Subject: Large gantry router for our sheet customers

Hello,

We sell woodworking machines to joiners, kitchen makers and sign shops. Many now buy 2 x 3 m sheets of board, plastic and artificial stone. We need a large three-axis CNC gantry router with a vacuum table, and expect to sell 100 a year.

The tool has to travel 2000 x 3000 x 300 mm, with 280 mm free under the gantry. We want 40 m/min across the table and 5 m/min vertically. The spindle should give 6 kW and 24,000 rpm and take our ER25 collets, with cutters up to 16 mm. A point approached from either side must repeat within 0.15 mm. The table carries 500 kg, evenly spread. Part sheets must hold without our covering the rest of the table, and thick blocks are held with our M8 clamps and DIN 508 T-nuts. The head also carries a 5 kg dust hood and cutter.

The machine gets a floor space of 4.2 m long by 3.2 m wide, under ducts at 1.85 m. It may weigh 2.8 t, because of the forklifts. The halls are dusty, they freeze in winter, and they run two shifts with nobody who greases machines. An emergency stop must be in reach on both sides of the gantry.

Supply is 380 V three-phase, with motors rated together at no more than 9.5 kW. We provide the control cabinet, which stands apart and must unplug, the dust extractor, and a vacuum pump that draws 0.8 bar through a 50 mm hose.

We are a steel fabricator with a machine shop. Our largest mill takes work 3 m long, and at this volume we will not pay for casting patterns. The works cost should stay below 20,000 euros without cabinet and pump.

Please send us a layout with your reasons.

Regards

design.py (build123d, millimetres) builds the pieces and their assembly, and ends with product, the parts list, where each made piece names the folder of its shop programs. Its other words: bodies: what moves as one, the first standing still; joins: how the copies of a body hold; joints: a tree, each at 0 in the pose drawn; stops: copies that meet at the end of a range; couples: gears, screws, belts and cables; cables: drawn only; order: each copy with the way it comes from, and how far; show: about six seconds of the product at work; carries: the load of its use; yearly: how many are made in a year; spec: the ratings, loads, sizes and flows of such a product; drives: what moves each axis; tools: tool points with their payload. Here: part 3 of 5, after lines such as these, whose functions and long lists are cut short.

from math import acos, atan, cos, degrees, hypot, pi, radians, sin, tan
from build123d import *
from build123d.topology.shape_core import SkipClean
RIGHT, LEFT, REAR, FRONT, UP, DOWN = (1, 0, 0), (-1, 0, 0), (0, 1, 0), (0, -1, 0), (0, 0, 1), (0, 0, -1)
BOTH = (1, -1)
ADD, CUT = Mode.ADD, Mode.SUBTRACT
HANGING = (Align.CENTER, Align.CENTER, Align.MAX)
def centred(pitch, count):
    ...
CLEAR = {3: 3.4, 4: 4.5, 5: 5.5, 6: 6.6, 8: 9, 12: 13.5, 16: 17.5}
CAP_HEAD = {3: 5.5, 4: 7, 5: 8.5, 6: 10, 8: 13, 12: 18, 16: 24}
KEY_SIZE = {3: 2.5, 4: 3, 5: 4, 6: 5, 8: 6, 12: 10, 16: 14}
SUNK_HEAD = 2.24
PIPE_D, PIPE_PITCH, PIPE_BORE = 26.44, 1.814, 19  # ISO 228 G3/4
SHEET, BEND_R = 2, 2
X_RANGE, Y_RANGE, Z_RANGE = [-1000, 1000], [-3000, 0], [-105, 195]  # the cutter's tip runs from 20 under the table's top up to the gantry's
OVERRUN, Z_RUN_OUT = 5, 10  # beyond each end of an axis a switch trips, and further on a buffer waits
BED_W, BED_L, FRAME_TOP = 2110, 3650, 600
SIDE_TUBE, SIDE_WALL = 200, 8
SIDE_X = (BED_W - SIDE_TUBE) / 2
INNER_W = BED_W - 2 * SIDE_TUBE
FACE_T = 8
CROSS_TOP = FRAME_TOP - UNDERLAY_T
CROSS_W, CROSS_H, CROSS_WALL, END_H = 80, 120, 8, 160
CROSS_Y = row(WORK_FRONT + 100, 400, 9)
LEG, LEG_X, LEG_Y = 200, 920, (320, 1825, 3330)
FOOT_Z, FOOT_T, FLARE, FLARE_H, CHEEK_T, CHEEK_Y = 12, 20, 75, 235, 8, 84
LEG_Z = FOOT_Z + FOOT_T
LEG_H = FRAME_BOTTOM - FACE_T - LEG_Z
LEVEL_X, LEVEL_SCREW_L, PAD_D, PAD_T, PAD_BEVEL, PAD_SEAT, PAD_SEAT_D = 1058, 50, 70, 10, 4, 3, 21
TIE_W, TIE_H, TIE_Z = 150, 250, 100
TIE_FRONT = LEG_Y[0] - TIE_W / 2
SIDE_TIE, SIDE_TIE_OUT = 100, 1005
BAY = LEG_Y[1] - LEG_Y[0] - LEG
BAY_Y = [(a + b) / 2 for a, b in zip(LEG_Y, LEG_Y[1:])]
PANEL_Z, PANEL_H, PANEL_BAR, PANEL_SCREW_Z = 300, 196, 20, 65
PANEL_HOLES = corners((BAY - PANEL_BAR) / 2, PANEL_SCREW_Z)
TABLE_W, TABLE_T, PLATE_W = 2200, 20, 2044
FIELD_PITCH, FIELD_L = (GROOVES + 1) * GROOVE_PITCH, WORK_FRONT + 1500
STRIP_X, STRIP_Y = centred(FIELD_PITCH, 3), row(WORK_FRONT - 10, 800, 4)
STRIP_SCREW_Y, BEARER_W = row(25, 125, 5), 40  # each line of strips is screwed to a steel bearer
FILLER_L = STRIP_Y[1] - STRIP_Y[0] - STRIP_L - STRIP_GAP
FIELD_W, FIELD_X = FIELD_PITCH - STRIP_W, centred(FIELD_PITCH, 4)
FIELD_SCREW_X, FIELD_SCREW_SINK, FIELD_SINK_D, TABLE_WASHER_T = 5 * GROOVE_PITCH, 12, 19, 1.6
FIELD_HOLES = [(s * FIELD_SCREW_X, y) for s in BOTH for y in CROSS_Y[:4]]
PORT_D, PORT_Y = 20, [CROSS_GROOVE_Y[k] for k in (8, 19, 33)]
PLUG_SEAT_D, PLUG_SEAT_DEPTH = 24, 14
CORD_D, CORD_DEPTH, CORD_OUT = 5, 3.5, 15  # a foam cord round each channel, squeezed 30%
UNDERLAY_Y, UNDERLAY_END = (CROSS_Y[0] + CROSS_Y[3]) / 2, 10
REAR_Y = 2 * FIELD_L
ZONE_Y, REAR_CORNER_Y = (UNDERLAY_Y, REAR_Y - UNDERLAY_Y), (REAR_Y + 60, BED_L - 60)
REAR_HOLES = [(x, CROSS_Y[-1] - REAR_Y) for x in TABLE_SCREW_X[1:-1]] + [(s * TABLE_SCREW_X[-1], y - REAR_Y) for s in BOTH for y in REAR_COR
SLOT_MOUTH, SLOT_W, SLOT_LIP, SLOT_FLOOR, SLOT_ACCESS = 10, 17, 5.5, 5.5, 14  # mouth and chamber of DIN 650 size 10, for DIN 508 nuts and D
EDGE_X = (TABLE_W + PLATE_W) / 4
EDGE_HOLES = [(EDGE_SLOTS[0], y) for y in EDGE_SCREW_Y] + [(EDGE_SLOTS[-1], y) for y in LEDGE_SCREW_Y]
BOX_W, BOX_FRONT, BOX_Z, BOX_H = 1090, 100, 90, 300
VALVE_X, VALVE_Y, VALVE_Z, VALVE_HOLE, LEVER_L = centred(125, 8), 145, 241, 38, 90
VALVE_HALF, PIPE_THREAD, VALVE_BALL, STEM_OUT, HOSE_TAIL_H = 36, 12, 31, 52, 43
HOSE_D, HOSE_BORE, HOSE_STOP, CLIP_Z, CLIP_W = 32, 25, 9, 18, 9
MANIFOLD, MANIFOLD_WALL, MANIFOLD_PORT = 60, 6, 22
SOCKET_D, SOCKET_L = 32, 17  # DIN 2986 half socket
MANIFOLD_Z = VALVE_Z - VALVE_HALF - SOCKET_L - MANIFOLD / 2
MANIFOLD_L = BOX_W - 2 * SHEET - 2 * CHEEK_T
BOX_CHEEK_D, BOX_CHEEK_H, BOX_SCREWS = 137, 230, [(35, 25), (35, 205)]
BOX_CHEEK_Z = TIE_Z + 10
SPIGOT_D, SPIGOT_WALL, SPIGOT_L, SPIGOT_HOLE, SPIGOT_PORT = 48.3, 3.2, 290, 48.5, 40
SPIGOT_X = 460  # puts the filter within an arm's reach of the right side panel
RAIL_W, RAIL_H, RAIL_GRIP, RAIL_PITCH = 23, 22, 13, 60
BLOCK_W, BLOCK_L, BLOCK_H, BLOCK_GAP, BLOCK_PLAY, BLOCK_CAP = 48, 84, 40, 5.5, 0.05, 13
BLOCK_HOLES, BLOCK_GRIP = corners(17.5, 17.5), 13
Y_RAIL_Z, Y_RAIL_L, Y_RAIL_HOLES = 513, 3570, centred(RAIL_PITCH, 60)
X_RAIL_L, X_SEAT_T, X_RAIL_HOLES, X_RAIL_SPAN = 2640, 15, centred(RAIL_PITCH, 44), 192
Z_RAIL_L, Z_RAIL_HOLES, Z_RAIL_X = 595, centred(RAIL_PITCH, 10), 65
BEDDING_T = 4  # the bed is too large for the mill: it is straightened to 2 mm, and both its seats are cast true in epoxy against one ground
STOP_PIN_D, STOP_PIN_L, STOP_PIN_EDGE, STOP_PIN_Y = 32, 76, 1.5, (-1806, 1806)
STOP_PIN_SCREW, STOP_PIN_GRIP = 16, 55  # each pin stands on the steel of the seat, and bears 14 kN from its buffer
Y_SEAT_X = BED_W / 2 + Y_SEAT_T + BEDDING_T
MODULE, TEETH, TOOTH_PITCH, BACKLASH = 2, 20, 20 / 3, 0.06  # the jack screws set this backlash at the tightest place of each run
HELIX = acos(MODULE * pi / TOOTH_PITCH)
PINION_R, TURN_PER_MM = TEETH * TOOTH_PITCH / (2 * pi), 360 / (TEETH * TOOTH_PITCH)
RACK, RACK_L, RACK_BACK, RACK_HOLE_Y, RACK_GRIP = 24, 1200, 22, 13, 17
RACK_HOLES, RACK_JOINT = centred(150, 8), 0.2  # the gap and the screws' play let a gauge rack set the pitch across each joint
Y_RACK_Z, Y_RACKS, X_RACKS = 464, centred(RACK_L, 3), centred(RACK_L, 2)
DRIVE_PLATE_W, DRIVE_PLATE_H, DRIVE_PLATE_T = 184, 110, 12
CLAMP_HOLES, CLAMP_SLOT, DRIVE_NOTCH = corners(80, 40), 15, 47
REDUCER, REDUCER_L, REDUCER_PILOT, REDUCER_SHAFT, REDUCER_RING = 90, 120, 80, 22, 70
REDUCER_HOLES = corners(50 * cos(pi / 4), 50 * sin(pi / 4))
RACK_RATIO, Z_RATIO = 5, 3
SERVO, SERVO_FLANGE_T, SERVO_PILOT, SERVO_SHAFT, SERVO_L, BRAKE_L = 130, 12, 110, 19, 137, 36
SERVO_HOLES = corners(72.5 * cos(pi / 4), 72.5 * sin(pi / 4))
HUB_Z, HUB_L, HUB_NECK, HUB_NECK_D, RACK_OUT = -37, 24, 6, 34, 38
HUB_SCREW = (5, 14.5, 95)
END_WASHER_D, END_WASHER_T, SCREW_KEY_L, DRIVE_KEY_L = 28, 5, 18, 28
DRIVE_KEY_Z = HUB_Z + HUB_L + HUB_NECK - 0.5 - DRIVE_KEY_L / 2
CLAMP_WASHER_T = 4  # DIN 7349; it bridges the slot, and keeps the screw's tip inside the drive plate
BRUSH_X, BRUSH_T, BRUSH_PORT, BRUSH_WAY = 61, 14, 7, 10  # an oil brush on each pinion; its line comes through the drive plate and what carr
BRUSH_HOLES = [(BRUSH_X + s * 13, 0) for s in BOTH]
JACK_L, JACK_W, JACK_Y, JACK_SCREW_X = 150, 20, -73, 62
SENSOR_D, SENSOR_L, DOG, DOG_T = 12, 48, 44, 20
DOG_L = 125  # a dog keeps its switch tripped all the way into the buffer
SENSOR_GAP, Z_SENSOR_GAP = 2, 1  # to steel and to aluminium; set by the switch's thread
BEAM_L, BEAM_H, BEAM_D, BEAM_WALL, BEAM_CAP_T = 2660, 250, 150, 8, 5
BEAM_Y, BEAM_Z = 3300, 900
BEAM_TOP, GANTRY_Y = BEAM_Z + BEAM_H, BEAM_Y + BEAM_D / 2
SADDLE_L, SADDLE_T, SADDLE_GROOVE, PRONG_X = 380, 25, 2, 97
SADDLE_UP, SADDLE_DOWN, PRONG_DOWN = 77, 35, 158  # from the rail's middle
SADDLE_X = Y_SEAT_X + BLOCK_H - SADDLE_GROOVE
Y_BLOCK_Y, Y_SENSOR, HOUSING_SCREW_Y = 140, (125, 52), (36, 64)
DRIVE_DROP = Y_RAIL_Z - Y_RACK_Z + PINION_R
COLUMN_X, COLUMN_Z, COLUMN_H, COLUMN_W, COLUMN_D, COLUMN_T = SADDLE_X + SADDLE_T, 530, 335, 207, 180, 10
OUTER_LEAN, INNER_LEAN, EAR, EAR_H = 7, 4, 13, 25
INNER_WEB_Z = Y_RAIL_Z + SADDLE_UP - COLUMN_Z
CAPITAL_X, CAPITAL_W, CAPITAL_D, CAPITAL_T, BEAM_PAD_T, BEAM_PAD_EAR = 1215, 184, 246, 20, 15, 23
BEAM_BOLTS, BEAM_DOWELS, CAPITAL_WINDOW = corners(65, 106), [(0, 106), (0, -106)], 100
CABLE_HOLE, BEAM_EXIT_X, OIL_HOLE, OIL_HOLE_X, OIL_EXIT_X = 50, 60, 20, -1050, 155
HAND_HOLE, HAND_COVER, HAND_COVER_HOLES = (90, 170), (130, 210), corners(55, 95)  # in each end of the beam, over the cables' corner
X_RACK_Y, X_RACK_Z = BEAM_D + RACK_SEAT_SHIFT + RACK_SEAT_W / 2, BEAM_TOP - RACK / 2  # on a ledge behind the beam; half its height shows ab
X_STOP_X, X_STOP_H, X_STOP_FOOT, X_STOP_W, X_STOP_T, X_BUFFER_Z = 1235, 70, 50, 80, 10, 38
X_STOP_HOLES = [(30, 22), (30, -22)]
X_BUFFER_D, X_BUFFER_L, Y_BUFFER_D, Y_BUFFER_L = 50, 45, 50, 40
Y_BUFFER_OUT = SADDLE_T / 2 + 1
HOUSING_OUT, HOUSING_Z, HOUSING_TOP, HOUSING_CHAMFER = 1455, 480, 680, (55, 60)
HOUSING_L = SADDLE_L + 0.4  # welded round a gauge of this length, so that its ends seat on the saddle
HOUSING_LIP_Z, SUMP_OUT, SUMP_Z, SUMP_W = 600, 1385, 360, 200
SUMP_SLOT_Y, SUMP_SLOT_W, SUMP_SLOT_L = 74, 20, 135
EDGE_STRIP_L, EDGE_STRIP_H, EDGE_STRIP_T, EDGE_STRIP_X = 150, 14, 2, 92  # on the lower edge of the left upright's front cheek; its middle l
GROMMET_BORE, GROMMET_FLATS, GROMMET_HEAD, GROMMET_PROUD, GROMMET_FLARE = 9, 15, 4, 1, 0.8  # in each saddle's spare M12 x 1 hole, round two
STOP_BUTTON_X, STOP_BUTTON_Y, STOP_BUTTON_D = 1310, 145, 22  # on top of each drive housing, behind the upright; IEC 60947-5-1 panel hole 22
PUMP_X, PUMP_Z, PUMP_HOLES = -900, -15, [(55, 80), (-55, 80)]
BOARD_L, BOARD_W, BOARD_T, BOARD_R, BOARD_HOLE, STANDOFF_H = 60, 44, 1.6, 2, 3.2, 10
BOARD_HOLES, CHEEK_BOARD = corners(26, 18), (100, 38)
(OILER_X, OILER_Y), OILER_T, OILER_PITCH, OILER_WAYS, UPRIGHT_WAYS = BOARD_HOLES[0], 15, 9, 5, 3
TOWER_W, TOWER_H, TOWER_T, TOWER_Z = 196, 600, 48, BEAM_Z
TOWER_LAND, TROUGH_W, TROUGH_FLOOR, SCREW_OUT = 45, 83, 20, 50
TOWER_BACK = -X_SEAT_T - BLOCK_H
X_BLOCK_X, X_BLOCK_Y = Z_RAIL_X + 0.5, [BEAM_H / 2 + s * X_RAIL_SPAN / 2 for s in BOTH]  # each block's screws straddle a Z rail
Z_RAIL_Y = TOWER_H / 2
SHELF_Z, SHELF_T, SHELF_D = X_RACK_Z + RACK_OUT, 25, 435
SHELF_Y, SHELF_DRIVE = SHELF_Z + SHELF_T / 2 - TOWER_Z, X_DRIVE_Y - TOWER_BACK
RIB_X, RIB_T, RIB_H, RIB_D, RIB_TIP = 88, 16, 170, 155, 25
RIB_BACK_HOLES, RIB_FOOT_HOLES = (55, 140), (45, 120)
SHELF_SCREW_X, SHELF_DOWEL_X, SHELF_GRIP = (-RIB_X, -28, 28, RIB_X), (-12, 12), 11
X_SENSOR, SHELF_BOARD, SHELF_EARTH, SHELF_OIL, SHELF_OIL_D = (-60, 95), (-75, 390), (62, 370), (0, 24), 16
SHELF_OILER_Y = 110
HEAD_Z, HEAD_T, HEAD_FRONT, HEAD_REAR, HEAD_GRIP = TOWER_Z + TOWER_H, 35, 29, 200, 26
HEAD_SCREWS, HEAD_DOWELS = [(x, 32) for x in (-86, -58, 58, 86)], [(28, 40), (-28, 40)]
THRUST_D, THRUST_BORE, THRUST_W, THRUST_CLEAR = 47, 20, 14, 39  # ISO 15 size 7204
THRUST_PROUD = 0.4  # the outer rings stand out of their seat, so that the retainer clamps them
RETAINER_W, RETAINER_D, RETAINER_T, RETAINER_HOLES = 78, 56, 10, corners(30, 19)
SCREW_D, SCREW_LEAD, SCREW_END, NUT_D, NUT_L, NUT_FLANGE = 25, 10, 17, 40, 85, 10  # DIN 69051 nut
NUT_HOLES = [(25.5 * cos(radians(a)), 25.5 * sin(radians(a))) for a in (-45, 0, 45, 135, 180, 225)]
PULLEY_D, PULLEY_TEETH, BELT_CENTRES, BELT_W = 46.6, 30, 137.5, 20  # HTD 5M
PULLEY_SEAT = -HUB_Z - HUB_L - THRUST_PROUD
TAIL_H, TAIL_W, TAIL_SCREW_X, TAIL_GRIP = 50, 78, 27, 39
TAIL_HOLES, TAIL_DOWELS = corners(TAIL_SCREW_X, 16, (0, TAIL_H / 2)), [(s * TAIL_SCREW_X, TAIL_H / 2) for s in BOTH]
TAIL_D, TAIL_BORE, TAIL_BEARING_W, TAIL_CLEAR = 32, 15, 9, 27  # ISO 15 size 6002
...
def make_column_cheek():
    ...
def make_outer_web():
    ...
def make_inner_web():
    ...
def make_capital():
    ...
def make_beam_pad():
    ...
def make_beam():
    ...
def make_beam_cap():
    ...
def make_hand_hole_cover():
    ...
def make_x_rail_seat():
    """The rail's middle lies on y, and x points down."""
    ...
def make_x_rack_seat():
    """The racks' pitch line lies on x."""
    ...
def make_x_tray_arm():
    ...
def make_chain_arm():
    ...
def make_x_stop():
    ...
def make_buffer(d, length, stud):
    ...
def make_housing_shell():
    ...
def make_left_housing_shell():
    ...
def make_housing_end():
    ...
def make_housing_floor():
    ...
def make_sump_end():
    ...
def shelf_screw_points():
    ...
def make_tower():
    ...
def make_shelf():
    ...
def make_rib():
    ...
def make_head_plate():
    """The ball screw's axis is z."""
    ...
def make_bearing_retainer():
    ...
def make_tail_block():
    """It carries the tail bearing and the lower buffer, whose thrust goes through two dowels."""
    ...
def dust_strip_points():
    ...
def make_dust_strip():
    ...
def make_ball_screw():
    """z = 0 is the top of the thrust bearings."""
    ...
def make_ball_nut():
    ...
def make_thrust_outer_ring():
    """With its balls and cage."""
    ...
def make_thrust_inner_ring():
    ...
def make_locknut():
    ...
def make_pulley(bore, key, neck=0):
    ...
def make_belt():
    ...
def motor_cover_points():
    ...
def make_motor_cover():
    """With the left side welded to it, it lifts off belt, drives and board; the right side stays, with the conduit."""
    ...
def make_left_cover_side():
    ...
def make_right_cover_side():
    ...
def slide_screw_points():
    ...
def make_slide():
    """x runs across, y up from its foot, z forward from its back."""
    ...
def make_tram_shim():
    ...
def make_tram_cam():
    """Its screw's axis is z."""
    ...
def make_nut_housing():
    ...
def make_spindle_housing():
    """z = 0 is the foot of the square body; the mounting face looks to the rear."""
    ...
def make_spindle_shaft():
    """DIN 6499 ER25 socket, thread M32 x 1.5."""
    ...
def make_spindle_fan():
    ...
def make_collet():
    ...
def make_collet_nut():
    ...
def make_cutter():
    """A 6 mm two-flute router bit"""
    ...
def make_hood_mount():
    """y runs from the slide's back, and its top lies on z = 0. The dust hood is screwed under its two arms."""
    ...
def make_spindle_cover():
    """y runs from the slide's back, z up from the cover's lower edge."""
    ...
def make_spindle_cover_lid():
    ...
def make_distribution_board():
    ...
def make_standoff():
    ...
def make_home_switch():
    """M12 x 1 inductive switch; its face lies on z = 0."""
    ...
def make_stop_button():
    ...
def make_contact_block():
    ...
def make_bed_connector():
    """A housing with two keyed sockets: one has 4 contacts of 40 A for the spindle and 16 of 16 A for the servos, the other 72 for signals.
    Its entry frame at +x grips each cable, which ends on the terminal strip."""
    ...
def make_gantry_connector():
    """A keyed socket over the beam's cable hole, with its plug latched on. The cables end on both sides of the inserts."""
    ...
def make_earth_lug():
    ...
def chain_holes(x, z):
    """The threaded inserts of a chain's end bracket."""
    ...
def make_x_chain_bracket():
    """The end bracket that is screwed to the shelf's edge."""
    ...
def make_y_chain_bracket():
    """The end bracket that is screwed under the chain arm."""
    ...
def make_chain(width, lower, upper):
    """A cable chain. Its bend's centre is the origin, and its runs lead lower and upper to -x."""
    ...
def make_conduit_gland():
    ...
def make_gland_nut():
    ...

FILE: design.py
def make_bush(hole):
    """Lines a cable hole in the beam's wall; six fingers snap behind it."""
    r, barb = hole / 2, -BEAM_WALL - 0.1
    with BuildPart() as bush:
        turned([(r - 1.6, barb - 4), (r - 0.7, barb - 4), (r + 0.4, barb), (r - 0.1, barb), (r - 0.1, 0), (r + 3, 0), (r + 3, 2), (r - 0.6, 2), (r - 1.6, 1)])
        with PolarLocations(r, 6):
            with Locations((0, 0, -1.5)):
                Box(6, 1.5, 3 - barb, align=HANGING, mode=CUT)
    return bush.part


def make_edge_trim():
    """Lines the cable slot in the left housing's floor."""
    start, lap, wall, w = 10, 6, 1.5, SUMP_SLOT_W / 2
    with BuildPart() as trim:
        block((start, SUMP_SLOT_L + lap), (-w - lap, w + lap), (-wall, SHEET + wall))
        block((start, SUMP_SLOT_L + lap), (-w - lap, w + lap), (0, SHEET), CUT)
        block((start, SUMP_SLOT_L), (-w, w), (0, SHEET))
        block((start, SUMP_SLOT_L - wall), (wall - w, w - wall), (-wall, SHEET + wall), CUT)
    return trim.part


def make_edge_strip():
    """Clips over a cheek's cut edge, which lies on x, where the cables rise past it."""
    w = COLUMN_T / 2
    with BuildPart() as strip:
        along_x(Pos(0, EDGE_STRIP_H / 2 - EDGE_STRIP_T) * rounded(COLUMN_T + 2 * EDGE_STRIP_T, EDGE_STRIP_H, 1.5), -EDGE_STRIP_L / 2, EDGE_STRIP_L / 2)
        block((-EDGE_STRIP_L / 2, EDGE_STRIP_L / 2), (-w, w), (0, EDGE_STRIP_H), CUT)
    return strip.part


def make_saddle_grommet():
    """Lines a threaded hole from face to face; both its mouths are rounded."""
    end = -SADDLE_T - GROMMET_PROUD
    with BuildPart() as grommet:
        disc(SENSOR_D, end, 0)
        hexagon(GROMMET_FLATS, 0, GROMMET_HEAD)
        disc(GROMMET_BORE, end, GROMMET_HEAD, CUT)
        fillet(grommet.edges().filter_by(GeomType.CIRCLE).group_by(SortBy.RADIUS)[0], GROMMET_FLARE)
    return grommet.part


def make_oil_pump():
    """Tank, pump head and wall plate; y points up, z away from the wall."""
    with BuildPart() as pump:
        along_z(rounded(130, 190, 6), 0, 3)
        along_y(Pos(0, 48) * rounded(120, 90, 14), -95, 15)
        along_y(Pos(0, 45) * rounded(124, 90, 6), 15, 62)
        with Locations(frame((-25, 62, 50), REAR), frame((25, 62, 55), REAR)):
            disc(36, 0, 22)
        holes(level(PUMP_HOLES, 3), UP, CLEAR[6], 3)
    return pump.part


def make_oil_distributor(ways):
    """Each way meters its own dose. The feed comes in at +y, and may go on from the end at +x."""
    with BuildPart() as bar:
        block((-32, 32), (-8, 8), (0, OILER_T))
        with Locations(*facing(FRONT, [(x, -8, OILER_T / 2) for x in centred(OILER_PITCH, ways)])):
            disc(8, 0, 8)
        holes([(s * OILER_X, 0, OILER_T) for s in BOTH], UP, CLEAR[3], OILER_T)
    return bar.part


def make_oil_brush():
    """The pinion's axis is z; the bristles reach its teeth."""
    with BuildPart() as brush:
        block((PINION_R + 9, BRUSH_HOLES[0][0] + 6), (-7, 7), (0, BRUSH_T))
        block((PINION_R + MODULE + 0.1, PINION_R + 14), (-4, 4), (3, HUB_L - 1))
        holes(level(BRUSH_HOLES, BRUSH_T), UP, CLEAR[4], BRUSH_T)
    return brush.part


# ================================================================ Standard fasteners


def shank(m, length):
    return [(0, -length), (m / 2 - 0.1 * m, -length), (m / 2, 0.1 * m - length)]


def make_cap_screw(m, length):
    with BuildPart() as screw:
        turned([*shank(m, length), (m / 2, 0), (CAP_HEAD[m] / 2, 0), (CAP_HEAD[m] / 2, m), (0, m)])
        hexagon(KEY_SIZE[m], 0.45 * m, m, CUT)
    return screw.part


def make_sunk_screw(m, length):
    with BuildPart() as screw:
        turned([*shank(m, length), (m / 2, (1 - SUNK_HEAD) * m / 2), (SUNK_HEAD * m / 2, 0), (0, 0)])
        hexagon(KEY_SIZE[m - 1], -0.44 * m, 0, CUT)
    return screw.part


def make_button_screw(m, length):
    r = min(0.95 * m, 5.25)
    with BuildPart() as screw:
        turned([*shank(m, length), (m / 2, 0), (r, 0), (r, 0.08 * m), (0.8 * r, 0.35 * m), (0.45 * r, 0.55 * m), (0, 0.55 * m)])
        hexagon(0.6 * m, 0.15 * m, 0.55 * m, CUT)
    return screw.part


def make_hexagon_bolt(m, length, flats, head):
    with BuildPart() as bolt:
        turned([*shank(m, length), (m / 2, 0), (0, 0)])
        hexagon(flats, 0, head)
    return bolt.part


def make_nut(m, flats, height):
    with BuildPart() as nut:
        hexagon(flats, 0, height)
        disc(m, 0, height, CUT)
    return nut.part


def make_lever_nut():
    """ISO 7040 M8, with its nylon ring."""
    with BuildPart() as nut:
        add(make_nut(8, 13, 6.8))
        turned([(4, 6.8), (6.1, 6.8), (5.2, 9.2), (4, 9.2)])
    return nut.part


def make_washer(bore, d, thickness):
    with BuildPart() as washer:
        disc(d, 0, thickness)
        disc(bore, 0, thickness, CUT)
    return washer.part


def make_dowel(d, length):
    with BuildPart() as pin:
        disc(d, 0, length)
        chamfer(pin.edges().filter_by(GeomType.CIRCLE), 0.1 * d)
    return pin.part


# ================================================================ Places: the right-hand copy comes first


def on(places, way, points):
    """Places at these points of each given place, with their z along way."""
    return [place * spot for place in places for spot in facing(way, points)]


def shifted(places, by):
    return [place * by for place in places]


def lifted(places, z):
    return shifted(places, Pos(0, 0, z))


HALF_TURN = Rot(0, 0, 180)
SIDES = [Pos(), HALF_TURN]
AT = {}

# ---- Bed
legs = [Pos(0, y, 0) * side * Pos(LEG_X, 0, 0) for side in SIDES for y in LEG_Y]
AT["Levelling pad"] = shifted(legs, Pos(LEVEL_X - LEG_X, 0, 0))
AT["Levelling screw"] = lifted(AT["Levelling pad"], PAD_T - PAD_SEAT + LEVEL_SCREW_L)
AT["Levelling nut"] = lifted(AT["Levelling pad"], LEG_Z)
AT["Foot plate"], AT["Leg"], AT["Leg cap"] = lifted(legs, FOOT_Z), lifted(legs, LEG_Z), lifted(legs, LEG_Z + LEG_H)
AT["Leg cheek"] = [leg * frame((LEG / 2, s * CHEEK_Y, LEG_Z), FRONT, RIGHT) for leg in legs for s in BOTH]
AT["Front tie"] = [Pos(0, LEG_Y[0], TIE_Z + TIE_H / 2)]
AT["Cross tie"] = [Pos(0, y, TIE_Z + TIE_H / 2) for y in LEG_Y[1:]]
AT["Side tie"] = [frame((s * (SIDE_TIE_OUT - SIDE_TIE / 2), y, TIE_Z + SIDE_TIE / 2), UP, REAR) for s in BOTH for y in BAY_Y]
AT["Right side beam"], AT["Left side beam"] = ([Pos(s * SIDE_X, 0, FRAME_TOP - SIDE_TUBE / 2)] for s in BOTH)
AT["Cross member"] = [Pos(0, y, CROSS_TOP - CROSS_H / 2) for y in (*CROSS_Y, FIELD_L, REAR_Y)]  # the last two carry the table's seams
AT["End beam"] = [Pos(0, y, CROSS_TOP - END_H / 2) for y in (FACE_T + CROSS_W / 2, BED_L - FACE_T - CROSS_W / 2)]
AT["Face plate"] = [frame((0, y, FRAME_TOP - SIDE_TUBE / 2), FRONT, RIGHT) for y in (FACE_T, BED_L)]
AT["Side panel"] = [frame((s * (SIDE_TIE_OUT - SHEET), y, PANEL_Z), (s, 0, 0), REAR) for y in BAY_Y for s in BOTH]
AT["Panel bar"] = [panel * Pos(s * (BAY - PANEL_BAR) / 2, 0, 0) for panel in AT["Side panel"] for s in BOTH]
AT["Panel screw"] = on(AT["Side panel"], UP, level(PANEL_HOLES, SHEET))
AT["Connector pad"] = AT["Bed connector"] = [frame((-SIDE_TIE_OUT - CONNECTOR_PAD_T, CONNECTOR_Y, CONNECTOR_Z), LEFT, REAR)]
AT["Connector screw"] = on(AT["Bed connector"], UP, level(CONNECTOR_HOLES, CONNECTOR_EAR_T))

# ---- Table
fields = [[Pos(x, 0, FRAME_TOP), Pos(-x, REAR_Y, FRAME_TOP) * HALF_TURN] for x in FIELD_X]
AT["Left field"], AT["Inner field"], AT["Right field"] = fields[0], fields[1] + fields[2], fields[3]
AT["Rear plate"], AT["Rear underlay"] = [Pos(0, REAR_Y, FRAME_TOP)], [Pos(0, REAR_Y, CROSS_TOP)]
AT["Underlay"] = AT["Outer underlay"] = [Pos(0, y, CROSS_TOP) * side for y in ZONE_Y for side in SIDES]
AT["Channel seal"] = shifted(sum(fields, []), Pos(0, UNDERLAY_Y, CORD_D / 2 - CORD_DEPTH))
AT["Port plug"] = on(sum(fields, []), UP, [(0, y, TABLE_T - PLUG_SEAT_DEPTH) for y in PORT_Y[::2]])
AT["Table washer"] = on(sum(fields, []), UP, level(FIELD_HOLES, TABLE_T - FIELD_SCREW_SINK)) + on(AT["Rear plate"], UP, level(REAR_HOLES, TABLE_T - FIELD_SCREW_SINK))
table_screws = lifted(AT["Table washer"], TABLE_WASHER_T)
AT["Table screw"] = [at for at in table_screws if abs(at.position.X) < INNER_W / 2]
AT["Border screw"] = [at for at in table_screws if abs(at.position.X) > INNER_W / 2]
AT["Strip bearer"] = [Pos(x, 0, CROSS_TOP) for x in STRIP_X]
AT["T-slot strip"] = [Pos(x, y, FRAME_TOP) for x in STRIP_X for y in STRIP_Y]
AT["Strip screw"] = on(AT["T-slot strip"], UP, [(0, y, SLOT_FLOOR) for y in STRIP_SCREW_Y])

AT["Long filler"] = [Pos(x, y - FILLER_L, FRAME_TOP) for x in STRIP_X for y in STRIP_Y[1:]]
AT["End filler"] = [Pos(x, y, FRAME_TOP) for x in STRIP_X for y in (0, REAR_Y - STRIP_Y[0])]
AT["Edge profile"] = [Pos(0, BED_L / 2, FRAME_TOP) * side * Pos(EDGE_X, 0, 0) for side in SIDES]
AT["Edge ledge"] = shifted(AT["Edge profile"], Pos(BED_W / 2 - EDGE_X, 0, 0))
AT["Edge screw"] = on(AT["Edge profile"], UP, level(EDGE_HOLES, SLOT_FLOOR))

# ---- Vacuum circuit
AT["Box cheek"] = [frame((s * (MANIFOLD_L + CHEEK_T) / 2, TIE_FRONT, BOX_CHEEK_Z), LEFT, FRONT) for s in BOTH]
AT["Manifold"] = [Pos(0, VALVE_Y, MANIFOLD_Z)]
AT["Valve socket"] = [Pos(x, VALVE_Y, MANIFOLD_Z + MANIFOLD / 2) for x in VALVE_X]
AT["Spigot"] = [frame((SPIGOT_X, VALVE_Y + MANIFOLD / 2, MANIFOLD_Z), REAR)]
AT["Vacuum filter"] = lifted(AT["Spigot"], SPIGOT_L)
AT["Valve body"] = AT["Valve ball"] = [Pos(x, VALVE_Y, VALVE_Z) for x in VALVE_X]
AT["Valve lever"] = shifted(AT["Valve body"], frame((0, -STEM_OUT, 0), FRONT, RIGHT))
AT["Lever nut"] = lifted(AT["Valve lever"], 3)
zone_tails = [(x, y, CROSS_TOP) for x in FIELD_X for y in ZONE_Y]
AT["Hose tail"] = lifted(AT["Valve body"], VALVE_HALF) + facing(DOWN, zone_tails)
AT["Hose end"], AT["Hose clip"] = lifted(AT["Hose tail"], HOSE_STOP), lifted(AT["Hose tail"], CLIP_Z)
AT["Valve box"] = [Pos(0, BOX_FRONT, BOX_Z)]
AT["Box screw"] = [frame((s * BOX_W / 2, TIE_FRONT - y, BOX_CHEEK_Z + z), (s, 0, 0)) for s in BOTH for y, z in BOX_SCREWS]

# ---- Carriage and slide frames
tower = frame((0, BEAM_Y + TOWER_BACK, TOWER_Z), FRONT, RIGHT)
shelf = Pos(0, BEAM_Y + TOWER_BACK, SHELF_Z)
SCREW_Y = BEAM_Y + TOWER_BACK - SCREW_OUT
head, head_top, thrust = (Pos(0, SCREW_Y, HEAD_Z + z) for z in (0, HEAD_T, HEAD_T + THRUST_PROUD))
slide = tower * Pos(0, SLIDE_Z - TOWER_Z, SLIDE_OUT)
SLIDE_BACK = BEAM_Y + TOWER_BACK - SLIDE_OUT
SPINDLE_Y = SLIDE_BACK - SPINDLE_OUT
spindle = Pos(0, SPINDLE_Y, SPINDLE_Z)

# ---- Rails, blocks and racks
y_rails = [frame((s * Y_SEAT_X, BED_L / 2, Y_RAIL_Z), (s, 0, 0), DOWN) for s in BOTH]
x_rails = [frame((0, BEAM_Y - X_SEAT_T, TOWER_Z + y), FRONT, DOWN) for y in X_BLOCK_Y]
z_rails = [tower * Pos(s * Z_RAIL_X, Z_RAIL_Y, TOWER_LAND) for s in BOTH]
AT["Y rail"] = AT["Y bedding"] = AT["Y rail seat"] = y_rails
AT["X rail"] = AT["X rail seat"] = x_rails
AT["Z rail"] = z_rails
AT["Y rail screw"] = on(y_rails, UP, [(0, y, RAIL_GRIP) for y in Y_RAIL_HOLES])
AT["X rail screw"] = on(x_rails, UP, [(0, y, RAIL_GRIP) for y in X_RAIL_HOLES])
AT["Z rail screw"] = on(z_rails, UP, [(0, y, RAIL_GRIP) for y in Z_RAIL_HOLES])
AT["Stop pin"] = on(y_rails, UP, [(0, y, -BEDDING_T) for y in STOP_PIN_Y])
AT["Stop pin screw"] = lifted(AT["Stop pin"], STOP_PIN_GRIP)
AT["Guide block"] = (
    [frame((s * Y_SEAT_X, GANTRY_Y + e * Y_BLOCK_Y, Y_RAIL_Z), (s, 0, 0), DOWN) for s in BOTH for e in BOTH]
    + [at * Pos(0, e * X_BLOCK_X, 0) for at in x_rails for e in BOTH]
    + [slide * Pos(s * Z_RAIL_X, y, -BLOCK_H) for s in BOTH for y in Z_BLOCK_Y])
AT["Y block screw"], AT["X block screw"], AT["Z block screw"] = (on(AT["Guide block"][k:k + 4], UP, level(BLOCK_HOLES, BLOCK_H + BLOCK_GRIP)) for k in (0, 4, 8))
y_racks = [frame((s * Y_SEAT_X, BED_L / 2, Y_RACK_Z), (s, 0, 0), (0, s, 0)) for s in BOTH]
x_racks = [frame((0, BEAM_Y + X_RACK_Y, X_RACK_Z), UP, LEFT)]
AT["X rack seat"] = x_racks
AT["Rack"] = [at * Pos(x, 0, 0) for at in y_racks for x in Y_RACKS] + [at * Pos(x, 0, 0) for at in x_racks for x in X_RACKS]
AT["Rack screw"] = on(AT["Rack"], UP, [(x, RACK_HOLE_Y, RACK_GRIP) for x in RACK_HOLES])

# ---- Uprights and beam
uprights = [Pos(0, GANTRY_Y, 0) * side for side in SIDES]
saddles = shifted(uprights, frame((SADDLE_X, 0, Y_RAIL_Z), RIGHT, REAR))
columns = shifted(uprights, Pos(COLUMN_X, 0, COLUMN_Z))
AT["Saddle"] = saddles
AT["Column cheek"] = [at * frame((0, s * (COLUMN_D - COLUMN_T) / 2, 0), FRONT, RIGHT) for at in columns for s in BOTH]
AT["Outer web"] = shifted(columns, Pos(COLUMN_W, 0, 0) * Rot(0, -OUTER_LEAN, 0) * frame((0, 0, 0), RIGHT, REAR))
AT["Inner web"] = shifted(columns, Pos(0, 0, INNER_WEB_Z) * Rot(0, INNER_LEAN, 0) * frame((0, 0, 0), LEFT, FRONT))
AT["Capital"] = shifted(uprights, Pos(CAPITAL_X, 0, COLUMN_Z + COLUMN_H))
AT["Beam pad"] = lifted(AT["Capital"], CAPITAL_T)
AT["Beam washer"] = on(AT["Capital"], DOWN, level(BEAM_BOLTS, 0))
AT["Beam bolt"] = lifted(AT["Beam washer"], 2.5)
AT["Beam dowel"] = on(AT["Capital"][:1], UP, level(BEAM_DOWELS, 2))  # on the right only: on the left the bolts' play takes up the rails' gauge
beam = Pos(0, GANTRY_Y, BEAM_Z + BEAM_H / 2)
AT["Beam"] = [beam]
AT["Beam cap"] = [beam * side * frame((BEAM_L / 2 - BEAM_CAP_T, 0, 0), RIGHT, REAR) for side in SIDES]
AT["Hand hole cover"] = lifted(AT["Beam cap"], BEAM_CAP_T)
AT["Hand hole screw"] = on(AT["Hand hole cover"], UP, level(HAND_COVER_HOLES, SHEET))
AT["X stop"] = shifted(uprights, Pos(X_STOP_X, 0, BEAM_TOP))
AT["X stop screw"] = on(AT["X stop"], UP, level(X_STOP_HOLES, X_STOP_T))
AT["X buffer"] = on(AT["X stop"], LEFT, [(0, 0, X_BUFFER_Z)])
AT["Y buffer"] = [at * frame((s * SADDLE_L / 2, 0, Y_BUFFER_OUT), (s, 0, 0)) for at in saddles for s in BOTH]
housings = shifted(uprights, Pos(COLUMN_X, 0, HOUSING_Z))
AT["Housing shell"], AT["Left housing shell"], AT["Housing floor"] = housings[:1], housings[1:], housings
AT["Housing end"] = [at * frame((0, s * (HOUSING_L + SHEET) / 2, 0), FRONT, RIGHT) for at in housings for s in BOTH]
AT["Sump end"] = shifted(uprights, frame((SUMP_OUT, 0, (SUMP_Z + HOUSING_Z) / 2), RIGHT, REAR))
AT["Housing screw"] = [at * frame((s * (HOUSING_L / 2 + SHEET), y, SADDLE_T / 2), (s, 0, 0)) for at in saddles for s in BOTH for y in HOUSING_SCREW_Y]
AT["Stop button"] = [Pos(s * STOP_BUTTON_X, GANTRY_Y + STOP_BUTTON_Y, HOUSING_TOP) for s in BOTH]
AT["Stop contact block"] = lifted(AT["Stop button"], -SHEET)
AT["Edge trim"] = [housings[1] * Pos(0, SUMP_SLOT_Y, SUMP_Z - HOUSING_Z)]
AT["Edge strip"] = [columns[1] * Pos(EDGE_STRIP_X, (COLUMN_D - COLUMN_T) / 2, 0)]
AT["Saddle grommet"] = [frame((s * COLUMN_X, GANTRY_Y - Y_SENSOR[0], Y_RAIL_Z + Y_SENSOR[1]), (s, 0, 0), REAR) for s in BOTH]

# ---- Drive units: Y right, Y left, X and Z
drives = [*shifted(saddles, Pos(0, -DRIVE_DROP, 0)), shelf * frame((0, SHELF_DRIVE, 0), UP, LEFT), head_top * frame((0, BELT_CENTRES, 0), DOWN, RIGHT)]
rack_drives, z_drive = drives[:3], drives[3:]
MESH_SHIFT = (RACK_OUT + HUB_Z) * tan(HELIX)  # each pinion stands a little off its rack's middle, where the slanted teeth lie so much further on
outputs = [at * Rot(0, 0, TURN_PER_MM * ((rack.inverse() * at).position.X - MESH_SHIFT)) for at, rack in zip(rack_drives, y_racks + x_racks)] + z_drive
motors = [at * Pos(0, 0, REDUCER_L) * Rot(0, 0, turn) for at, turn in zip(drives, (0, 0, 180, -90))]
AT["Drive plate"] = drives
AT["Reducer screw"] = on(drives, DOWN, level(REDUCER_HOLES, -DRIVE_PLATE_T))
AT["Hub screw"] = on(drives, RIGHT, [HUB_SCREW])
AT["Servo screw"] = on(motors, UP, level(SERVO_HOLES, SERVO_FLANGE_T))
AT["Clamp washer"] = on(rack_drives, UP, level(CLAMP_HOLES, SADDLE_T)) + on(z_drive, UP, level(CLAMP_HOLES, HEAD_T))
AT["Clamp screw"], AT["Z clamp screw"] = lifted(AT["Clamp washer"][:12], CLAMP_WASHER_T), lifted(AT["Clamp washer"][12:], CLAMP_WASHER_T)
for kind, units, turning, servos, length in (("Rack ", rack_drives, outputs[:3], motors[:3], SERVO_L), ("Z ", z_drive, z_drive, motors[3:], SERVO_L + BRAKE_L)):
    AT[kind + "reducer housing"] = AT[kind + "reducer sun"] = units
    AT[kind + "reducer carrier"] = turning
    AT[kind + "reducer bearing"] = [at * Pos(0, 0, z) for at in units for z in (2, 21)]
    AT[kind + "servo housing"] = AT[kind + "servo rotor"] = AT[kind + "servo front bearing"] = servos
    AT[kind + "servo stator"], AT[kind + "servo rear bearing"], AT[kind + "servo encoder"] = (lifted(servos, z) for z in (20, length - 48, length - 28))
AT["Z servo brake"] = lifted(motors[3:], 90)
AT["Pinion"], AT["Drive pulley"] = lifted(outputs[:3], HUB_Z), lifted(z_drive, HUB_Z)
AT["Drive key"] = shifted(outputs, Pos(0, REDUCER_SHAFT / 2, DRIVE_KEY_Z))
AT["End washer"] = on(outputs, DOWN, [(0, 0, HUB_Z)]) + [head_top * Pos(0, 0, -HUB_Z)]
AT["End screw"] = lifted(AT["End washer"], END_WASHER_T)
jacked = rack_drives + shifted(z_drive, HALF_TURN)  # a jack screw sets each pinion's mesh, and the belt's tension
AT["Jack bar"] = shifted(jacked, Pos(0, JACK_Y, 0))
AT["Jack bar screw"] = on(AT["Jack bar"][:3], UP, [(s * JACK_SCREW_X, 0, SADDLE_T) for s in BOTH])
AT["Z jack bar screw"] = on(AT["Jack bar"][3:], UP, [(s * JACK_SCREW_X, 0, HEAD_T) for s in BOTH])
AT["Jack screw"] = on(jacked, FRONT, [(0, -DRIVE_PLATE_H / 2 - 40, -DRIVE_PLATE_T / 2)])
AT["Jack nut"] = on(AT["Jack bar"], FRONT, [(0, -JACK_W / 2, -DRIVE_PLATE_T / 2)])
AT["Oil brush"] = shifted(rack_drives, frame((0, 0, -DRIVE_PLATE_T), DOWN, RIGHT))
AT["Brush screw"] = on(AT["Oil brush"], UP, level(BRUSH_HOLES, BRUSH_T))

# ---- Carriage
AT["Tower"], AT["Shelf"], AT["Head plate"], AT["Bearing retainer"] = [tower], [shelf], [head], [thrust]
AT["Rib"] = [shelf * frame((s * RIB_X, 0, SHELF_T), RIGHT, REAR) for s in BOTH]
AT["Shelf screw"] = on([tower], UP, level(shelf_screw_points(), SHELF_GRIP))
AT["Rib screw"] = on([shelf], DOWN, [(s * RIB_X, y, 9) for s in BOTH for y in RIB_FOOT_HOLES])
AT["Tower dowel"] = on([tower], UP, [(x, SHELF_Y, -10) for x in SHELF_DOWEL_X]) + on([head], UP, level(HEAD_DOWELS, -10))
AT["Head screw"] = on([head], UP, level(HEAD_SCREWS, HEAD_GRIP))
AT["Retainer screw"] = on([thrust], UP, level(RETAINER_HOLES, RETAINER_T))
AT["Thrust inner ring"] = AT["Thrust outer ring"] = [thrust * Pos(0, 0, -k * THRUST_W) for k in (2, 1)]
AT["Ball screw"] = AT["Locknut"] = [thrust]
AT["Screw pulley"] = lifted([thrust], PULLEY_SEAT)
AT["Screw key"] = shifted(AT["Screw pulley"], Pos(0, SCREW_END / 2, (HUB_L - 1) / 2))
AT["Belt"] = [head_top * Pos(0, BELT_CENTRES / 2, -HUB_Z - HUB_L / 2)]
tail = Pos(0, SCREW_Y, TOWER_Z + TAIL_Y)
AT["Tail block"] = [tail]
AT["Tail screw"] = on([tower], UP, [(x, TAIL_Y + y, TROUGH_FLOOR + TAIL_GRIP) for x, y in TAIL_HOLES])
AT["Tail dowel"] = on([tower], UP, [(x, TAIL_Y + y, TROUGH_FLOOR - 10) for x, y in TAIL_DOWELS])
AT["Tail inner ring"] = AT["Tail outer ring"] = lifted([tail], TAIL_H - TAIL_FLOAT - TAIL_BEARING_W)
AT["Z buffer"] = [tail * Pos(0, 0, TAIL_H), head * Pos(0, 0, -Z_BUFFER_L)]
AT["Dust strip"] = [tower * Pos(0, TAIL_Y, SCREW_OUT + HEAD_FRONT)]
AT["Dust strip screw"] = on(AT["Dust strip"], UP, level(dust_strip_points(), SHEET))
AT["Motor cover"] = [Pos(0, BEAM_Y, SHELF_Z)]
AT["Right cover side"], AT["Left cover side"] = ([frame((x, BEAM_Y, SHELF_Z), RIGHT, REAR)] for x in (TOWER_W / 2, -TOWER_W / 2 - SHEET))
AT["Motor cover screw"] = [frame((s * (TOWER_W / 2 + SHEET), BEAM_Y + y, SHELF_Z + z), (s, 0, 0)) for s in BOTH for y, z in motor_cover_points()]
AT["Motor cover screw"] += on(AT["Motor cover"], REAR, [(COVER_SCREW_X, COVER_REAR, SHELF_T / 2)])

# ---- Slide and spindle
AT["Slide"] = [slide]
AT["Nut housing"] = AT["Ball nut"] = [Pos(0, SCREW_Y, SLIDE_Z + NUT_HOUSING_Y)]
AT["Ball nut screw"] = on(AT["Ball nut"], DOWN, level(NUT_HOLES, -NUT_FLANGE))
AT["Nut housing screw"] = on([slide], UP, level(slide_screw_points()[1], BLOCK_GRIP))
AT["Nut housing dowel"] = on([slide], UP, [(x, NUT_HOUSING_Y + y, -10) for x, y in NUT_HOUSING_DOWELS])
AT["Spindle housing"] = AT["Spindle shaft"] = [spindle]
AT["Spindle stator"], AT["Spindle fan"] = lifted([spindle], 50), lifted([spindle], FAN_Z)
AT["Spindle nose bearing"], AT["Spindle top bearing"] = ([spindle * Pos(0, 0, z) for z in heights] for heights in ((-32, -15), (280, 294)))
AT["Collet nut"], AT["Collet"], AT["Cutter"] = (lifted([spindle], z - NUT_END) for z in (0, 8, -CUTTER_OUT))
AT["Spindle screw"] = on([slide], UP, level(SPINDLE_HOLES, SLIDE_T + TRAM_SHIM_T + SPINDLE_FOOT_T))
AT["Tram shim"], AT["Tram cam"] = ([slide * Pos(x, y, SLIDE_T) for x, y in points] for points in ([(0, y) for y in SPINDLE_SCREW_Y], CAM_HOLES))
AT["Cam screw"] = lifted(AT["Tram cam"], CAM_H)
AT["Spindle dowel"] = on([slide], UP, level(SPINDLE_DOWELS, SLIDE_T - 10))
AT["Spindle cover"], AT["Spindle cover lid"] = [Pos(0, SLIDE_BACK, HOOD_Z)], [Pos(0, SLIDE_BACK, HOOD_Z + HOOD_H)]
AT["Hood mount"] = [Pos(0, SLIDE_BACK, SLIDE_Z)]
AT["Hood mount screw"] = on(AT["Hood mount"], DOWN, [(x, -SLIDE_T / 2, -MOUNT_T) for x in MOUNT_SCREW_X])
AT["Spindle cover screw"] = [slide * frame((s * (TOWER_W / 2 + SHEET), y, SLIDE_T / 2), (s, 0, 0)) for s in BOTH for y in HOOD_SCREW_Y]
AT["Conduit gland"] = [frame((TOWER_W / 2 + SHEET, BEAM_Y + CONDUIT_EXIT[0], CONDUIT_EXIT[1]), RIGHT), Pos(0, SPINDLE_Y, HOOD_Z + HOOD_H)]
AT["Gland nut"] = on(AT["Conduit gland"], DOWN, [(0, 0, -SHEET)])

# ---- Chains, switches, boards and oiling
y_trays = [frame((Y_CHAIN_X, y, Y_CHAIN_Z - TRAY_DROP), UP, REAR) for y in Y_TRAY_Y]
x_tray = Pos(X_TRAY_X, BEAM_Y + X_CHAIN_Y, X_CHAIN_Z - TRAY_DROP)
AT["Chain tray"] = [*y_trays, x_tray]
AT["Y tray arm"] = [frame((-SIDE_TIE_OUT, y + along, Y_CHAIN_Z - TRAY_DROP), UP, LEFT) for y in Y_TRAY_Y for along in TRAY_ARM_X]
AT["X tray arm"] = [frame((X_TRAY_X + along, BEAM_Y + BEAM_D, X_CHAIN_Z - TRAY_DROP), UP, REAR) for along in TRAY_ARM_X]
AT["Tray screw"] = on(AT["Chain tray"], UP, [(x, s * TRAY_SCREW_Y, SHEET) for x in TRAY_ARM_X for s in BOTH])
AT["Chain arm"] = [frame((-SADDLE_X, GANTRY_Y + CHAIN_ARM_Y, Y_RAIL_Z - PRONG_DOWN), UP, LEFT)]
Y_CHAIN_RUNS, X_CHAIN_RUNS = (Y_CHAIN_BEND - Y_CHAIN_FIXED, Y_CHAIN_BEND - GANTRY_Y - CHAIN_ARM_Y), (X_CHAIN_BEND - X_CHAIN_FIXED, X_CHAIN_BEND - X_CHAIN_MOVING)
AT["Y chain"], AT["X chain"] = [frame((Y_CHAIN_X, Y_CHAIN_BEND, Y_CHAIN_Z), UP, REAR)], [Pos(X_CHAIN_BEND, BEAM_Y + X_CHAIN_Y, X_CHAIN_Z)]
AT["Gantry connector"] = [beam * frame((BEAM_EXIT_X, BEAM_D / 2, 0), REAR, LEFT)]
AT["Gantry connector screw"] = on(AT["Gantry connector"], UP, level(BULKHEAD_HOLES, BULKHEAD_T))
AT["Earth lug"] = [AT["Y tray arm"][0] * Pos(BED_EARTH, 0, 0), *[AT["X tray arm"][0] * frame((x, 0, 0), UP, REAR) for x in BEAM_EARTHS], shelf * frame((*SHELF_EARTH, SHELF_T), UP, LEFT)]
AT["Earth lock washer"], AT["Earth screw"] = lifted(AT["Earth lug"], 1), lifted(AT["Earth lug"], 1.5)
AT["Chain foot screw"] = lifted(on(AT["Y chain"], DOWN, chain_holes(-Y_CHAIN_RUNS[0], -CHAIN_OUT)) + on(AT["X chain"], DOWN, chain_holes(-X_CHAIN_RUNS[0], -CHAIN_OUT)), SHEET)
AT["Y chain bracket"], AT["X chain bracket"] = shifted(AT["Y chain"], Pos(-Y_CHAIN_RUNS[1], 0, CHAIN_OUT)), shifted(AT["X chain"], Pos(-X_CHAIN_RUNS[1], 0, CHAIN_OUT))
AT["Y chain screw"] = on(AT["Y chain bracket"], UP, chain_holes(0, CHAIN_FOOT + CHAIN_ARM_T))
AT["X chain screw"] = on(AT["X chain bracket"], RIGHT, chain_holes(CHAIN_END / 2, X_BRACKET_Z))
y_switches = [frame((s * BED_W / 2, GANTRY_Y + Y_SENSOR[0], Y_RAIL_Z + Y_SENSOR[1]), (s, 0, 0), REAR) for s in BOTH]
x_switch = shelf * Pos(*X_SENSOR, BEAM_TOP - SHELF_Z)
y_dogs, x_dogs = ([end - s * (OVERRUN + DOG_L / 2) for s, end in zip(BOTH, ends)] for ends in (Y_RANGE, X_RANGE))
AT["Home dog"] = [at * frame((y, 0, DOG / 2), REAR, RIGHT) for at in y_switches for y in y_dogs] + [x_switch * Pos(x, 0, DOG_T / 2) for x in x_dogs]
AT["Home switch"] = [*lifted(y_switches, DOG + SENSOR_GAP), *lifted([x_switch], DOG_T + SENSOR_GAP), *on([tower], DOWN, level(Z_SENSORS, SCREW_OUT - NUT_HOUSING_BACK - Z_SENSOR_GAP))]
AT["Switch nut"] = [*lifted(y_switches, COLUMN_X - BED_W / 2), shelf * Pos(*X_SENSOR, SHELF_T), *on([tower], DOWN, level(Z_SENSORS, 0))]
cheek_spot = Pos(COLUMN_X + CHEEK_BOARD[0], 0, COLUMN_Z + CHEEK_BOARD[1])
board_feet = [uprights[1] * cheek_spot * frame((0, -COLUMN_D / 2, 0), FRONT, RIGHT), shelf * frame((*SHELF_BOARD, SHELF_T), UP, REAR)]
AT["Standoff"] = on(board_feet, UP, level(BOARD_HOLES, 0))
AT["Distribution board"] = lifted(board_feet, STANDOFF_H)
AT["Board screw"] = lifted(AT["Standoff"], STANDOFF_H + BOARD_T)
AT["Cable bush"] = on([beam], DOWN, [(s * CAPITAL_X, 0, -BEAM_H / 2) for s in BOTH]) + on([beam], REAR, [(BEAM_EXIT_X, BEAM_D / 2, 0)])
AT["Oil line bush"] = on([beam], REAR, [(x, BEAM_D / 2, 0) for x in (OIL_HOLE_X, OIL_EXIT_X)])
AT["Oil pump"] = [beam * frame((PUMP_X, BEAM_D / 2, PUMP_Z), REAR, LEFT)]
AT["Oil pump screw"] = on(AT["Oil pump"], UP, level(PUMP_HOLES, 3))
AT["Upright distributor"] = [frame((s * (COLUMN_X + CHEEK_BOARD[0]), GANTRY_Y - COLUMN_D / 2, COLUMN_Z + CHEEK_BOARD[1] + OILER_Y), FRONT, RIGHT) for s in BOTH]
AT["Oil distributor"] = [shelf * Pos(0, SHELF_OILER_Y, SHELF_T), slide * Pos(0, SLIDE_OILER_Y, SLIDE_T)]
oilers = AT["Upright distributor"] + AT["Oil distributor"]
AT["Distributor screw"] = on(oilers, UP, [(s * OILER_X, 0, OILER_T) for s in BOTH])


def copies(piece, places):
    return [at * piece for at in places]


if __name__ == "__main__":
    assembly = Compound(children=[
        *copies(make_right_side_beam(), AT["Right side beam"]),  # Right side beam
        *copies(make_left_side_beam(), AT["Left side beam"]),  # Left side beam
        *copies(make_face_plate(), AT["Face plate"]),  # Face plate
        *copies(make_end_beam(), AT["End beam"]),  # End beam
        *copies(make_cross_member(), AT["Cross member"]),  # Cross member
        *copies(make_leg(), AT["Leg"]),  # Leg
        *copies(make_leg_cap(), AT["Leg cap"]),  # Leg cap
        *copies(make_leg_cheek(), AT["Leg cheek"]),  # Leg cheek
        *copies(make_foot_plate(), AT["Foot plate"]),  # Foot plate
        *copies(make_levelling_pad(), AT["Levelling pad"]),  # Levelling pad
        *copies(make_front_tie(), AT["Front tie"]),  # Front tie
        *copies(make_cross_tie(), AT["Cross tie"]),  # Cross tie
        *copies(make_side_tie(), AT["Side tie"]),  # Side tie
        *copies(make_panel_bar(), AT["Panel bar"]),  # Panel bar
        *copies(make_side_panel(), AT["Side panel"]),  # Side panel
        *copies(make_connector_pad(), AT["Connector pad"]),  # Connector pad
        *copies(make_y_rail_seat(), AT["Y rail seat"]),  # Y rail seat
        *copies(make_stop_pin(), AT["Stop pin"]),  # Stop pin
        *copies(make_home_dog(), AT["Home dog"]),  # Home dog
        *copies(make_y_tray_arm(), AT["Y tray arm"]),  # Y tray arm
        *copies(make_chain_tray(), AT["Chain tray"]),  # Chain tray
        *copies(make_inner_field(), AT["Inner field"]),  # Inner field
        *copies(make_right_field(), AT["Right field"]),  # Right field
        *copies(make_left_field(), AT["Left field"]),  # Left field
        *copies(make_rear_plate(), AT["Rear plate"]),  # Rear plate
        *copies(make_underlay(), AT["Underlay"]),  # Underlay
        *copies(make_outer_underlay(), AT["Outer underlay"]),  # Outer underlay
        *copies(make_rear_underlay(), AT["Rear underlay"]),  # Rear underlay
        *copies(make_strip_bearer(), AT["Strip bearer"]),  # Strip bearer
        *copies(make_edge_ledge(), AT["Edge ledge"]),  # Edge ledge
        *copies(make_t_slot_strip(), AT["T-slot strip"]),  # T-slot strip
        *copies(make_edge_profile(), AT["Edge profile"]),  # Edge profile
        *copies(make_long_filler(), AT["Long filler"]),  # Long filler
        *copies(make_end_filler(), AT["End filler"]),  # End filler
        *copies(make_valve_box(), AT["Valve box"]),  # Valve box
        *copies(make_box_cheek(), AT["Box cheek"]),  # Box cheek
        *copies(make_manifold(), AT["Manifold"]),  # Manifold
        *copies(make_spigot(), AT["Spigot"]),  # Spigot
        *copies(make_drive_plate(), AT["Drive plate"]),  # Drive plate
        *copies(make_end_washer(), AT["End washer"]),  # End washer
        *copies(make_jack_bar(), AT["Jack bar"]),  # Jack bar

        *copies(make_saddle(), AT["Saddle"]),  # Saddle
        *copies(make_column_cheek(), AT["Column cheek"]),  # Column cheek
        *copies(make_outer_web(), AT["Outer web"]),  # Outer web
        *copies(make_inner_web(), AT["Inner web"]),  # Inner web
        *copies(make_capital(), AT["Capital"]),  # Capital
        *copies(make_chain_arm(), AT["Chain arm"]),  # Chain arm
        *copies(make_beam(), AT["Beam"]),  # Beam
        *copies(make_beam_pad(), AT["Beam pad"]),  # Beam pad
        *copies(make_beam_cap(), AT["Beam cap"]),  # Beam cap
        *copies(make_hand_hole_cover(), AT["Hand hole cover"]),  # Hand hole cover
        *copies(make_x_rail_seat(), AT["X rail seat"]),  # X rail seat
        *copies(make_x_rack_seat(), AT["X rack seat"]),  # X rack seat
        *copies(make_x_tray_arm(), AT["X tray arm"]),  # X tray arm
        *copies(make_x_stop(), AT["X stop"]),  # X stop
        *copies(make_housing_shell(), AT["Housing shell"]),  # Housing shell
        *copies(make_left_housing_shell(), AT["Left housing shell"]),  # Left housing shell
        *copies(make_housing_end(), AT["Housing end"]),  # Housing end
        *copies(make_housing_floor(), AT["Housing floor"]),  # Housing floor
        *copies(make_sump_end(), AT["Sump end"]),  # Sump end
        *copies(make_tower(), AT["Tower"]),  # Tower
        *copies(make_shelf(), AT["Shelf"]),  # Shelf
        *copies(make_rib(), AT["Rib"]),  # Rib
        *copies(make_head_plate(), AT["Head plate"]),  # Head plate
        *copies(make_bearing_retainer(), AT["Bearing retainer"]),  # Bearing retainer
        *copies(make_tail_block(), AT["Tail block"]),  # Tail block
        *copies(make_dust_strip(), AT["Dust strip"]),  # Dust strip
        *copies(make_motor_cover(), AT["Motor cover"]),  # Motor cover
        *copies(make_left_cover_side(), AT["Left cover side"]),  # Left cover side
        *copies(make_right_cover_side(), AT["Right cover side"]),  # Right cover side
        *copies(make_slide(), AT["Slide"]),  # Slide
        *copies(make_tram_shim(), AT["Tram shim"]),  # Tram shim
        *copies(make_hood_mount(), AT["Hood mount"]),  # Hood mount
        *copies(make_nut_housing(), AT["Nut housing"]),  # Nut housing
        *copies(make_spindle_cover(), AT["Spindle cover"]),  # Spindle cover
        *copies(make_spindle_cover_lid(), AT["Spindle cover lid"]),  # Spindle cover lid
        *copies(make_distribution_board(), AT["Distribution board"]),  # Distribution board
        *copies(make_y_bedding(), AT["Y bedding"]),  # Y bedding
        *copies(make_y_rail(), AT["Y rail"]),  # Y rail
        *copies(make_x_rail(), AT["X rail"]),  # X rail
        *copies(make_z_rail(), AT["Z rail"]),  # Z rail
        *copies(make_guide_block(), AT["Guide block"]),  # Guide block
        *copies(make_rack(), AT["Rack"]),  # Rack
        *copies(make_pinion(), AT["Pinion"]),  # Pinion
        *copies(make_drive_key(), AT["Drive key"]),  # Drive key
        *copies(make_screw_key(), AT["Screw key"]),  # Screw key
        *copies(make_reducer_housing(), AT["Rack reducer housing"]),  # Rack reducer housing
        *copies(make_reducer_carrier(RACK_RATIO), AT["Rack reducer carrier"]),  # Rack reducer carrier
        *copies(make_reducer_sun(RACK_RATIO), AT["Rack reducer sun"]),  # Rack reducer sun
        *copies(make_ring(55, 30.06, 13), AT["Rack reducer bearing"]),  # Rack reducer bearing
        *copies(make_servo_housing(SERVO_L), AT["Rack servo housing"]),  # Rack servo housing
        *copies(make_ring(104, 61, 64), AT["Rack servo stator"]),  # Rack servo stator
        *copies(make_servo_rotor(SERVO_L), AT["Rack servo rotor"]),  # Rack servo rotor
        *copies(make_ring(52, 25.06, 15), AT["Rack servo front bearing"]),  # Rack servo front bearing
        *copies(make_ring(47, 20.06, 14), AT["Rack servo rear bearing"]),  # Rack servo rear bearing
        *copies(make_ring(60, 9.2, 20), AT["Rack servo encoder"]),  # Rack servo encoder
        *copies(make_reducer_housing(), AT["Z reducer housing"]),  # Z reducer housing
        *copies(make_reducer_carrier(Z_RATIO), AT["Z reducer carrier"]),  # Z reducer carrier
        *copies(make_reducer_sun(Z_RATIO), AT["Z reducer sun"]),  # Z reducer sun
        *copies(make_ring(55, 30.06, 13), AT["Z reducer bearing"]),  # Z reducer bearing
        *copies(make_servo_housing(SERVO_L + BRAKE_L), AT["Z servo housing"]),  # Z servo housing
        *copies(make_ring(104, 61, 64), AT["Z servo stator"]),  # Z servo stator
        *copies(make_servo_rotor(SERVO_L + BRAKE_L), AT["Z servo rotor"]),  # Z servo rotor
        *copies(make_ring(52, 25.06, 15), AT["Z servo front bearing"]),  # Z servo front bearing
        *copies(make_ring(47, 20.06, 14), AT["Z servo rear bearing"]),  # Z servo rear bearing
        *copies(make_ring(60, 9.2, 20), AT["Z servo encoder"]),  # Z servo encoder
        *copies(make_ring(104, 25.4, 30), AT["Z servo brake"]),  # Z servo brake
        *copies(make_ball_screw(), AT["Ball screw"]),  # Ball screw
        *copies(make_ball_nut(), AT["Ball nut"]),  # Ball nut
        *copies(make_thrust_inner_ring(), AT["Thrust inner ring"]),  # Thrust inner ring
        *copies(make_thrust_outer_ring(), AT["Thrust outer ring"]),  # Thrust outer ring
        *copies(make_locknut(), AT["Locknut"]),  # Locknut
        *copies(make_washer(TAIL_BORE, 20.4, TAIL_BEARING_W), AT["Tail inner ring"]),  # Tail inner ring
        *copies(make_washer(20.5, TAIL_D, TAIL_BEARING_W), AT["Tail outer ring"]),  # Tail outer ring
        *copies(make_pulley(REDUCER_SHAFT, 6, HUB_NECK), AT["Drive pulley"]),  # Drive pulley
        *copies(make_pulley(SCREW_END, 5), AT["Screw pulley"]),  # Screw pulley
        *copies(make_belt(), AT["Belt"]),  # Belt
        *copies(make_spindle_housing(), AT["Spindle housing"]),  # Spindle housing
        *copies(make_ring(94, 55, 210), AT["Spindle stator"]),  # Spindle stator
        *copies(make_spindle_shaft(), AT["Spindle shaft"]),  # Spindle shaft
        *copies(make_ring(68, 40.06, 15), AT["Spindle nose bearing"]),  # Spindle nose bearing
        *copies(make_ring(42, 20.06, 12), AT["Spindle top bearing"]),  # Spindle top bearing
        *copies(make_spindle_fan(), AT["Spindle fan"]),  # Spindle fan
        *copies(make_collet(), AT["Collet"]),  # Collet
        *copies(make_collet_nut(), AT["Collet nut"]),  # Collet nut
        *copies(make_cutter(), AT["Cutter"]),  # Cutter
        *copies(make_tram_cam(), AT["Tram cam"]),  # Tram cam
        *copies(make_buffer(X_BUFFER_D, X_BUFFER_L, 8), AT["X buffer"]),  # X buffer
        *copies(make_buffer(Y_BUFFER_D, Y_BUFFER_L, 8), AT["Y buffer"]),  # Y buffer
        *copies(make_ring(Z_BUFFER_D, SCREW_D + 2, Z_BUFFER_L), AT["Z buffer"]),  # Z buffer
        *copies(make_valve_body(), AT["Valve body"]),  # Valve body
        *copies(make_valve_ball(), AT["Valve ball"]),  # Valve ball
        *copies(make_valve_lever(), AT["Valve lever"]),  # Valve lever
        *copies(make_washer(PIPE_D, SOCKET_D, SOCKET_L), AT["Valve socket"]),  # Valve socket
        *copies(make_hose_tail(), AT["Hose tail"]),  # Hose tail
        *copies(make_washer(HOSE_BORE, HOSE_D, HOSE_TAIL_H - HOSE_STOP), AT["Hose end"]),  # Hose end
        *copies(make_hose_clip(), AT["Hose clip"]),  # Hose clip
        *copies(make_channel_seal(), AT["Channel seal"]),  # Channel seal
        *copies(make_port_plug(), AT["Port plug"]),  # Port plug
        *copies(make_washer(6.4, FIELD_SINK_D - 1, TABLE_WASHER_T), AT["Table washer"]),  # Table washer
        *copies(make_vacuum_filter(), AT["Vacuum filter"]),  # Vacuum filter
        *copies(make_chain(Y_CHAIN_W, *Y_CHAIN_RUNS), AT["Y chain"]),  # Y chain
        *copies(make_chain(X_CHAIN_W, *X_CHAIN_RUNS), AT["X chain"]),  # X chain
        *copies(make_y_chain_bracket(), AT["Y chain bracket"]),  # Y chain bracket
        *copies(make_x_chain_bracket(), AT["X chain bracket"]),  # X chain bracket
        *copies(make_edge_trim(), AT["Edge trim"]),  # Edge trim
        *copies(make_edge_strip(), AT["Edge strip"]),  # Edge strip
        *copies(make_saddle_grommet(), AT["Saddle grommet"]),  # Saddle grommet
        *copies(make_bush(CABLE_HOLE), AT["Cable bush"]),  # Cable bush
        *copies(make_bush(OIL_HOLE), AT["Oil line bush"]),  # Oil line bush
        *copies(make_bed_connector(), AT["Bed connector"]),  # Bed connector
        *copies(make_gantry_connector(), AT["Gantry connector"]),  # Gantry connector
        *copies(make_earth_lug(), AT["Earth lug"]),  # Earth lug
        *copies(make_stop_button(), AT["Stop button"]),  # Stop button
        *copies(make_contact_block(), AT["Stop contact block"]),  # Stop contact block
        *copies(make_home_switch(), AT["Home switch"]),  # Home switch
        *copies(make_standoff(), AT["Standoff"]),  # Standoff
        *copies(make_conduit_gland(), AT["Conduit gland"]),  # Conduit gland
        *copies(make_gland_nut(), AT["Gland nut"]),  # Gland nut
        *copies(make_oil_pump(), AT["Oil pump"]),  # Oil pump
        *copies(make_oil_distributor(OILER_WAYS), AT["Oil distributor"]),  # Oil distributor
        *copies(make_oil_distributor(UPRIGHT_WAYS), AT["Upright distributor"]),  # Upright distributor
        *copies(make_oil_brush(), AT["Oil brush"]),  # Oil brush
        *copies(make_hexagon_bolt(20, LEVEL_SCREW_L, 30, 12.5), AT["Levelling screw"]),  # Levelling screw
        *copies(make_nut(20, 30, 10), AT["Levelling nut"]),  # Levelling nut
        *copies(make_button_screw(5, 12), AT["Panel screw"]),  # Panel screw
        *copies(make_cap_screw(6, 40), AT["Table screw"]),  # Table screw
        *copies(make_cap_screw(6, 20), AT["Border screw"]),  # Border screw
        *copies(make_sunk_screw(6, 16), AT["Strip screw"]),  # Strip screw
        *copies(make_sunk_screw(6, 16), AT["Edge screw"]),  # Edge screw
        *copies(make_lever_nut(), AT["Lever nut"]),  # Lever nut
        *copies(make_button_screw(5, 10), AT["Box screw"]),  # Box screw
        *copies(make_cap_screw(6, 30), AT["Y rail screw"]),  # Y rail screw
        *copies(make_cap_screw(6, 25), AT["X rail screw"]),  # X rail screw
        *copies(make_cap_screw(6, 25), AT["Z rail screw"]),  # Z rail screw
        *copies(make_cap_screw(STOP_PIN_SCREW, 70), AT["Stop pin screw"]),  # Stop pin screw
        *copies(make_cap_screw(6, 20), AT["Y block screw"]),  # Y block screw
        *copies(make_cap_screw(6, 20), AT["X block screw"]),  # X block screw
        *copies(make_cap_screw(6, 20), AT["Z block screw"]),  # Z block screw
        *copies(make_cap_screw(6, 30), AT["Rack screw"]),  # Rack screw
        *copies(make_washer(13, 24, 2.5), AT["Beam washer"]),  # Beam washer
        *copies(make_cap_screw(12, 35), AT["Beam bolt"]),  # Beam bolt
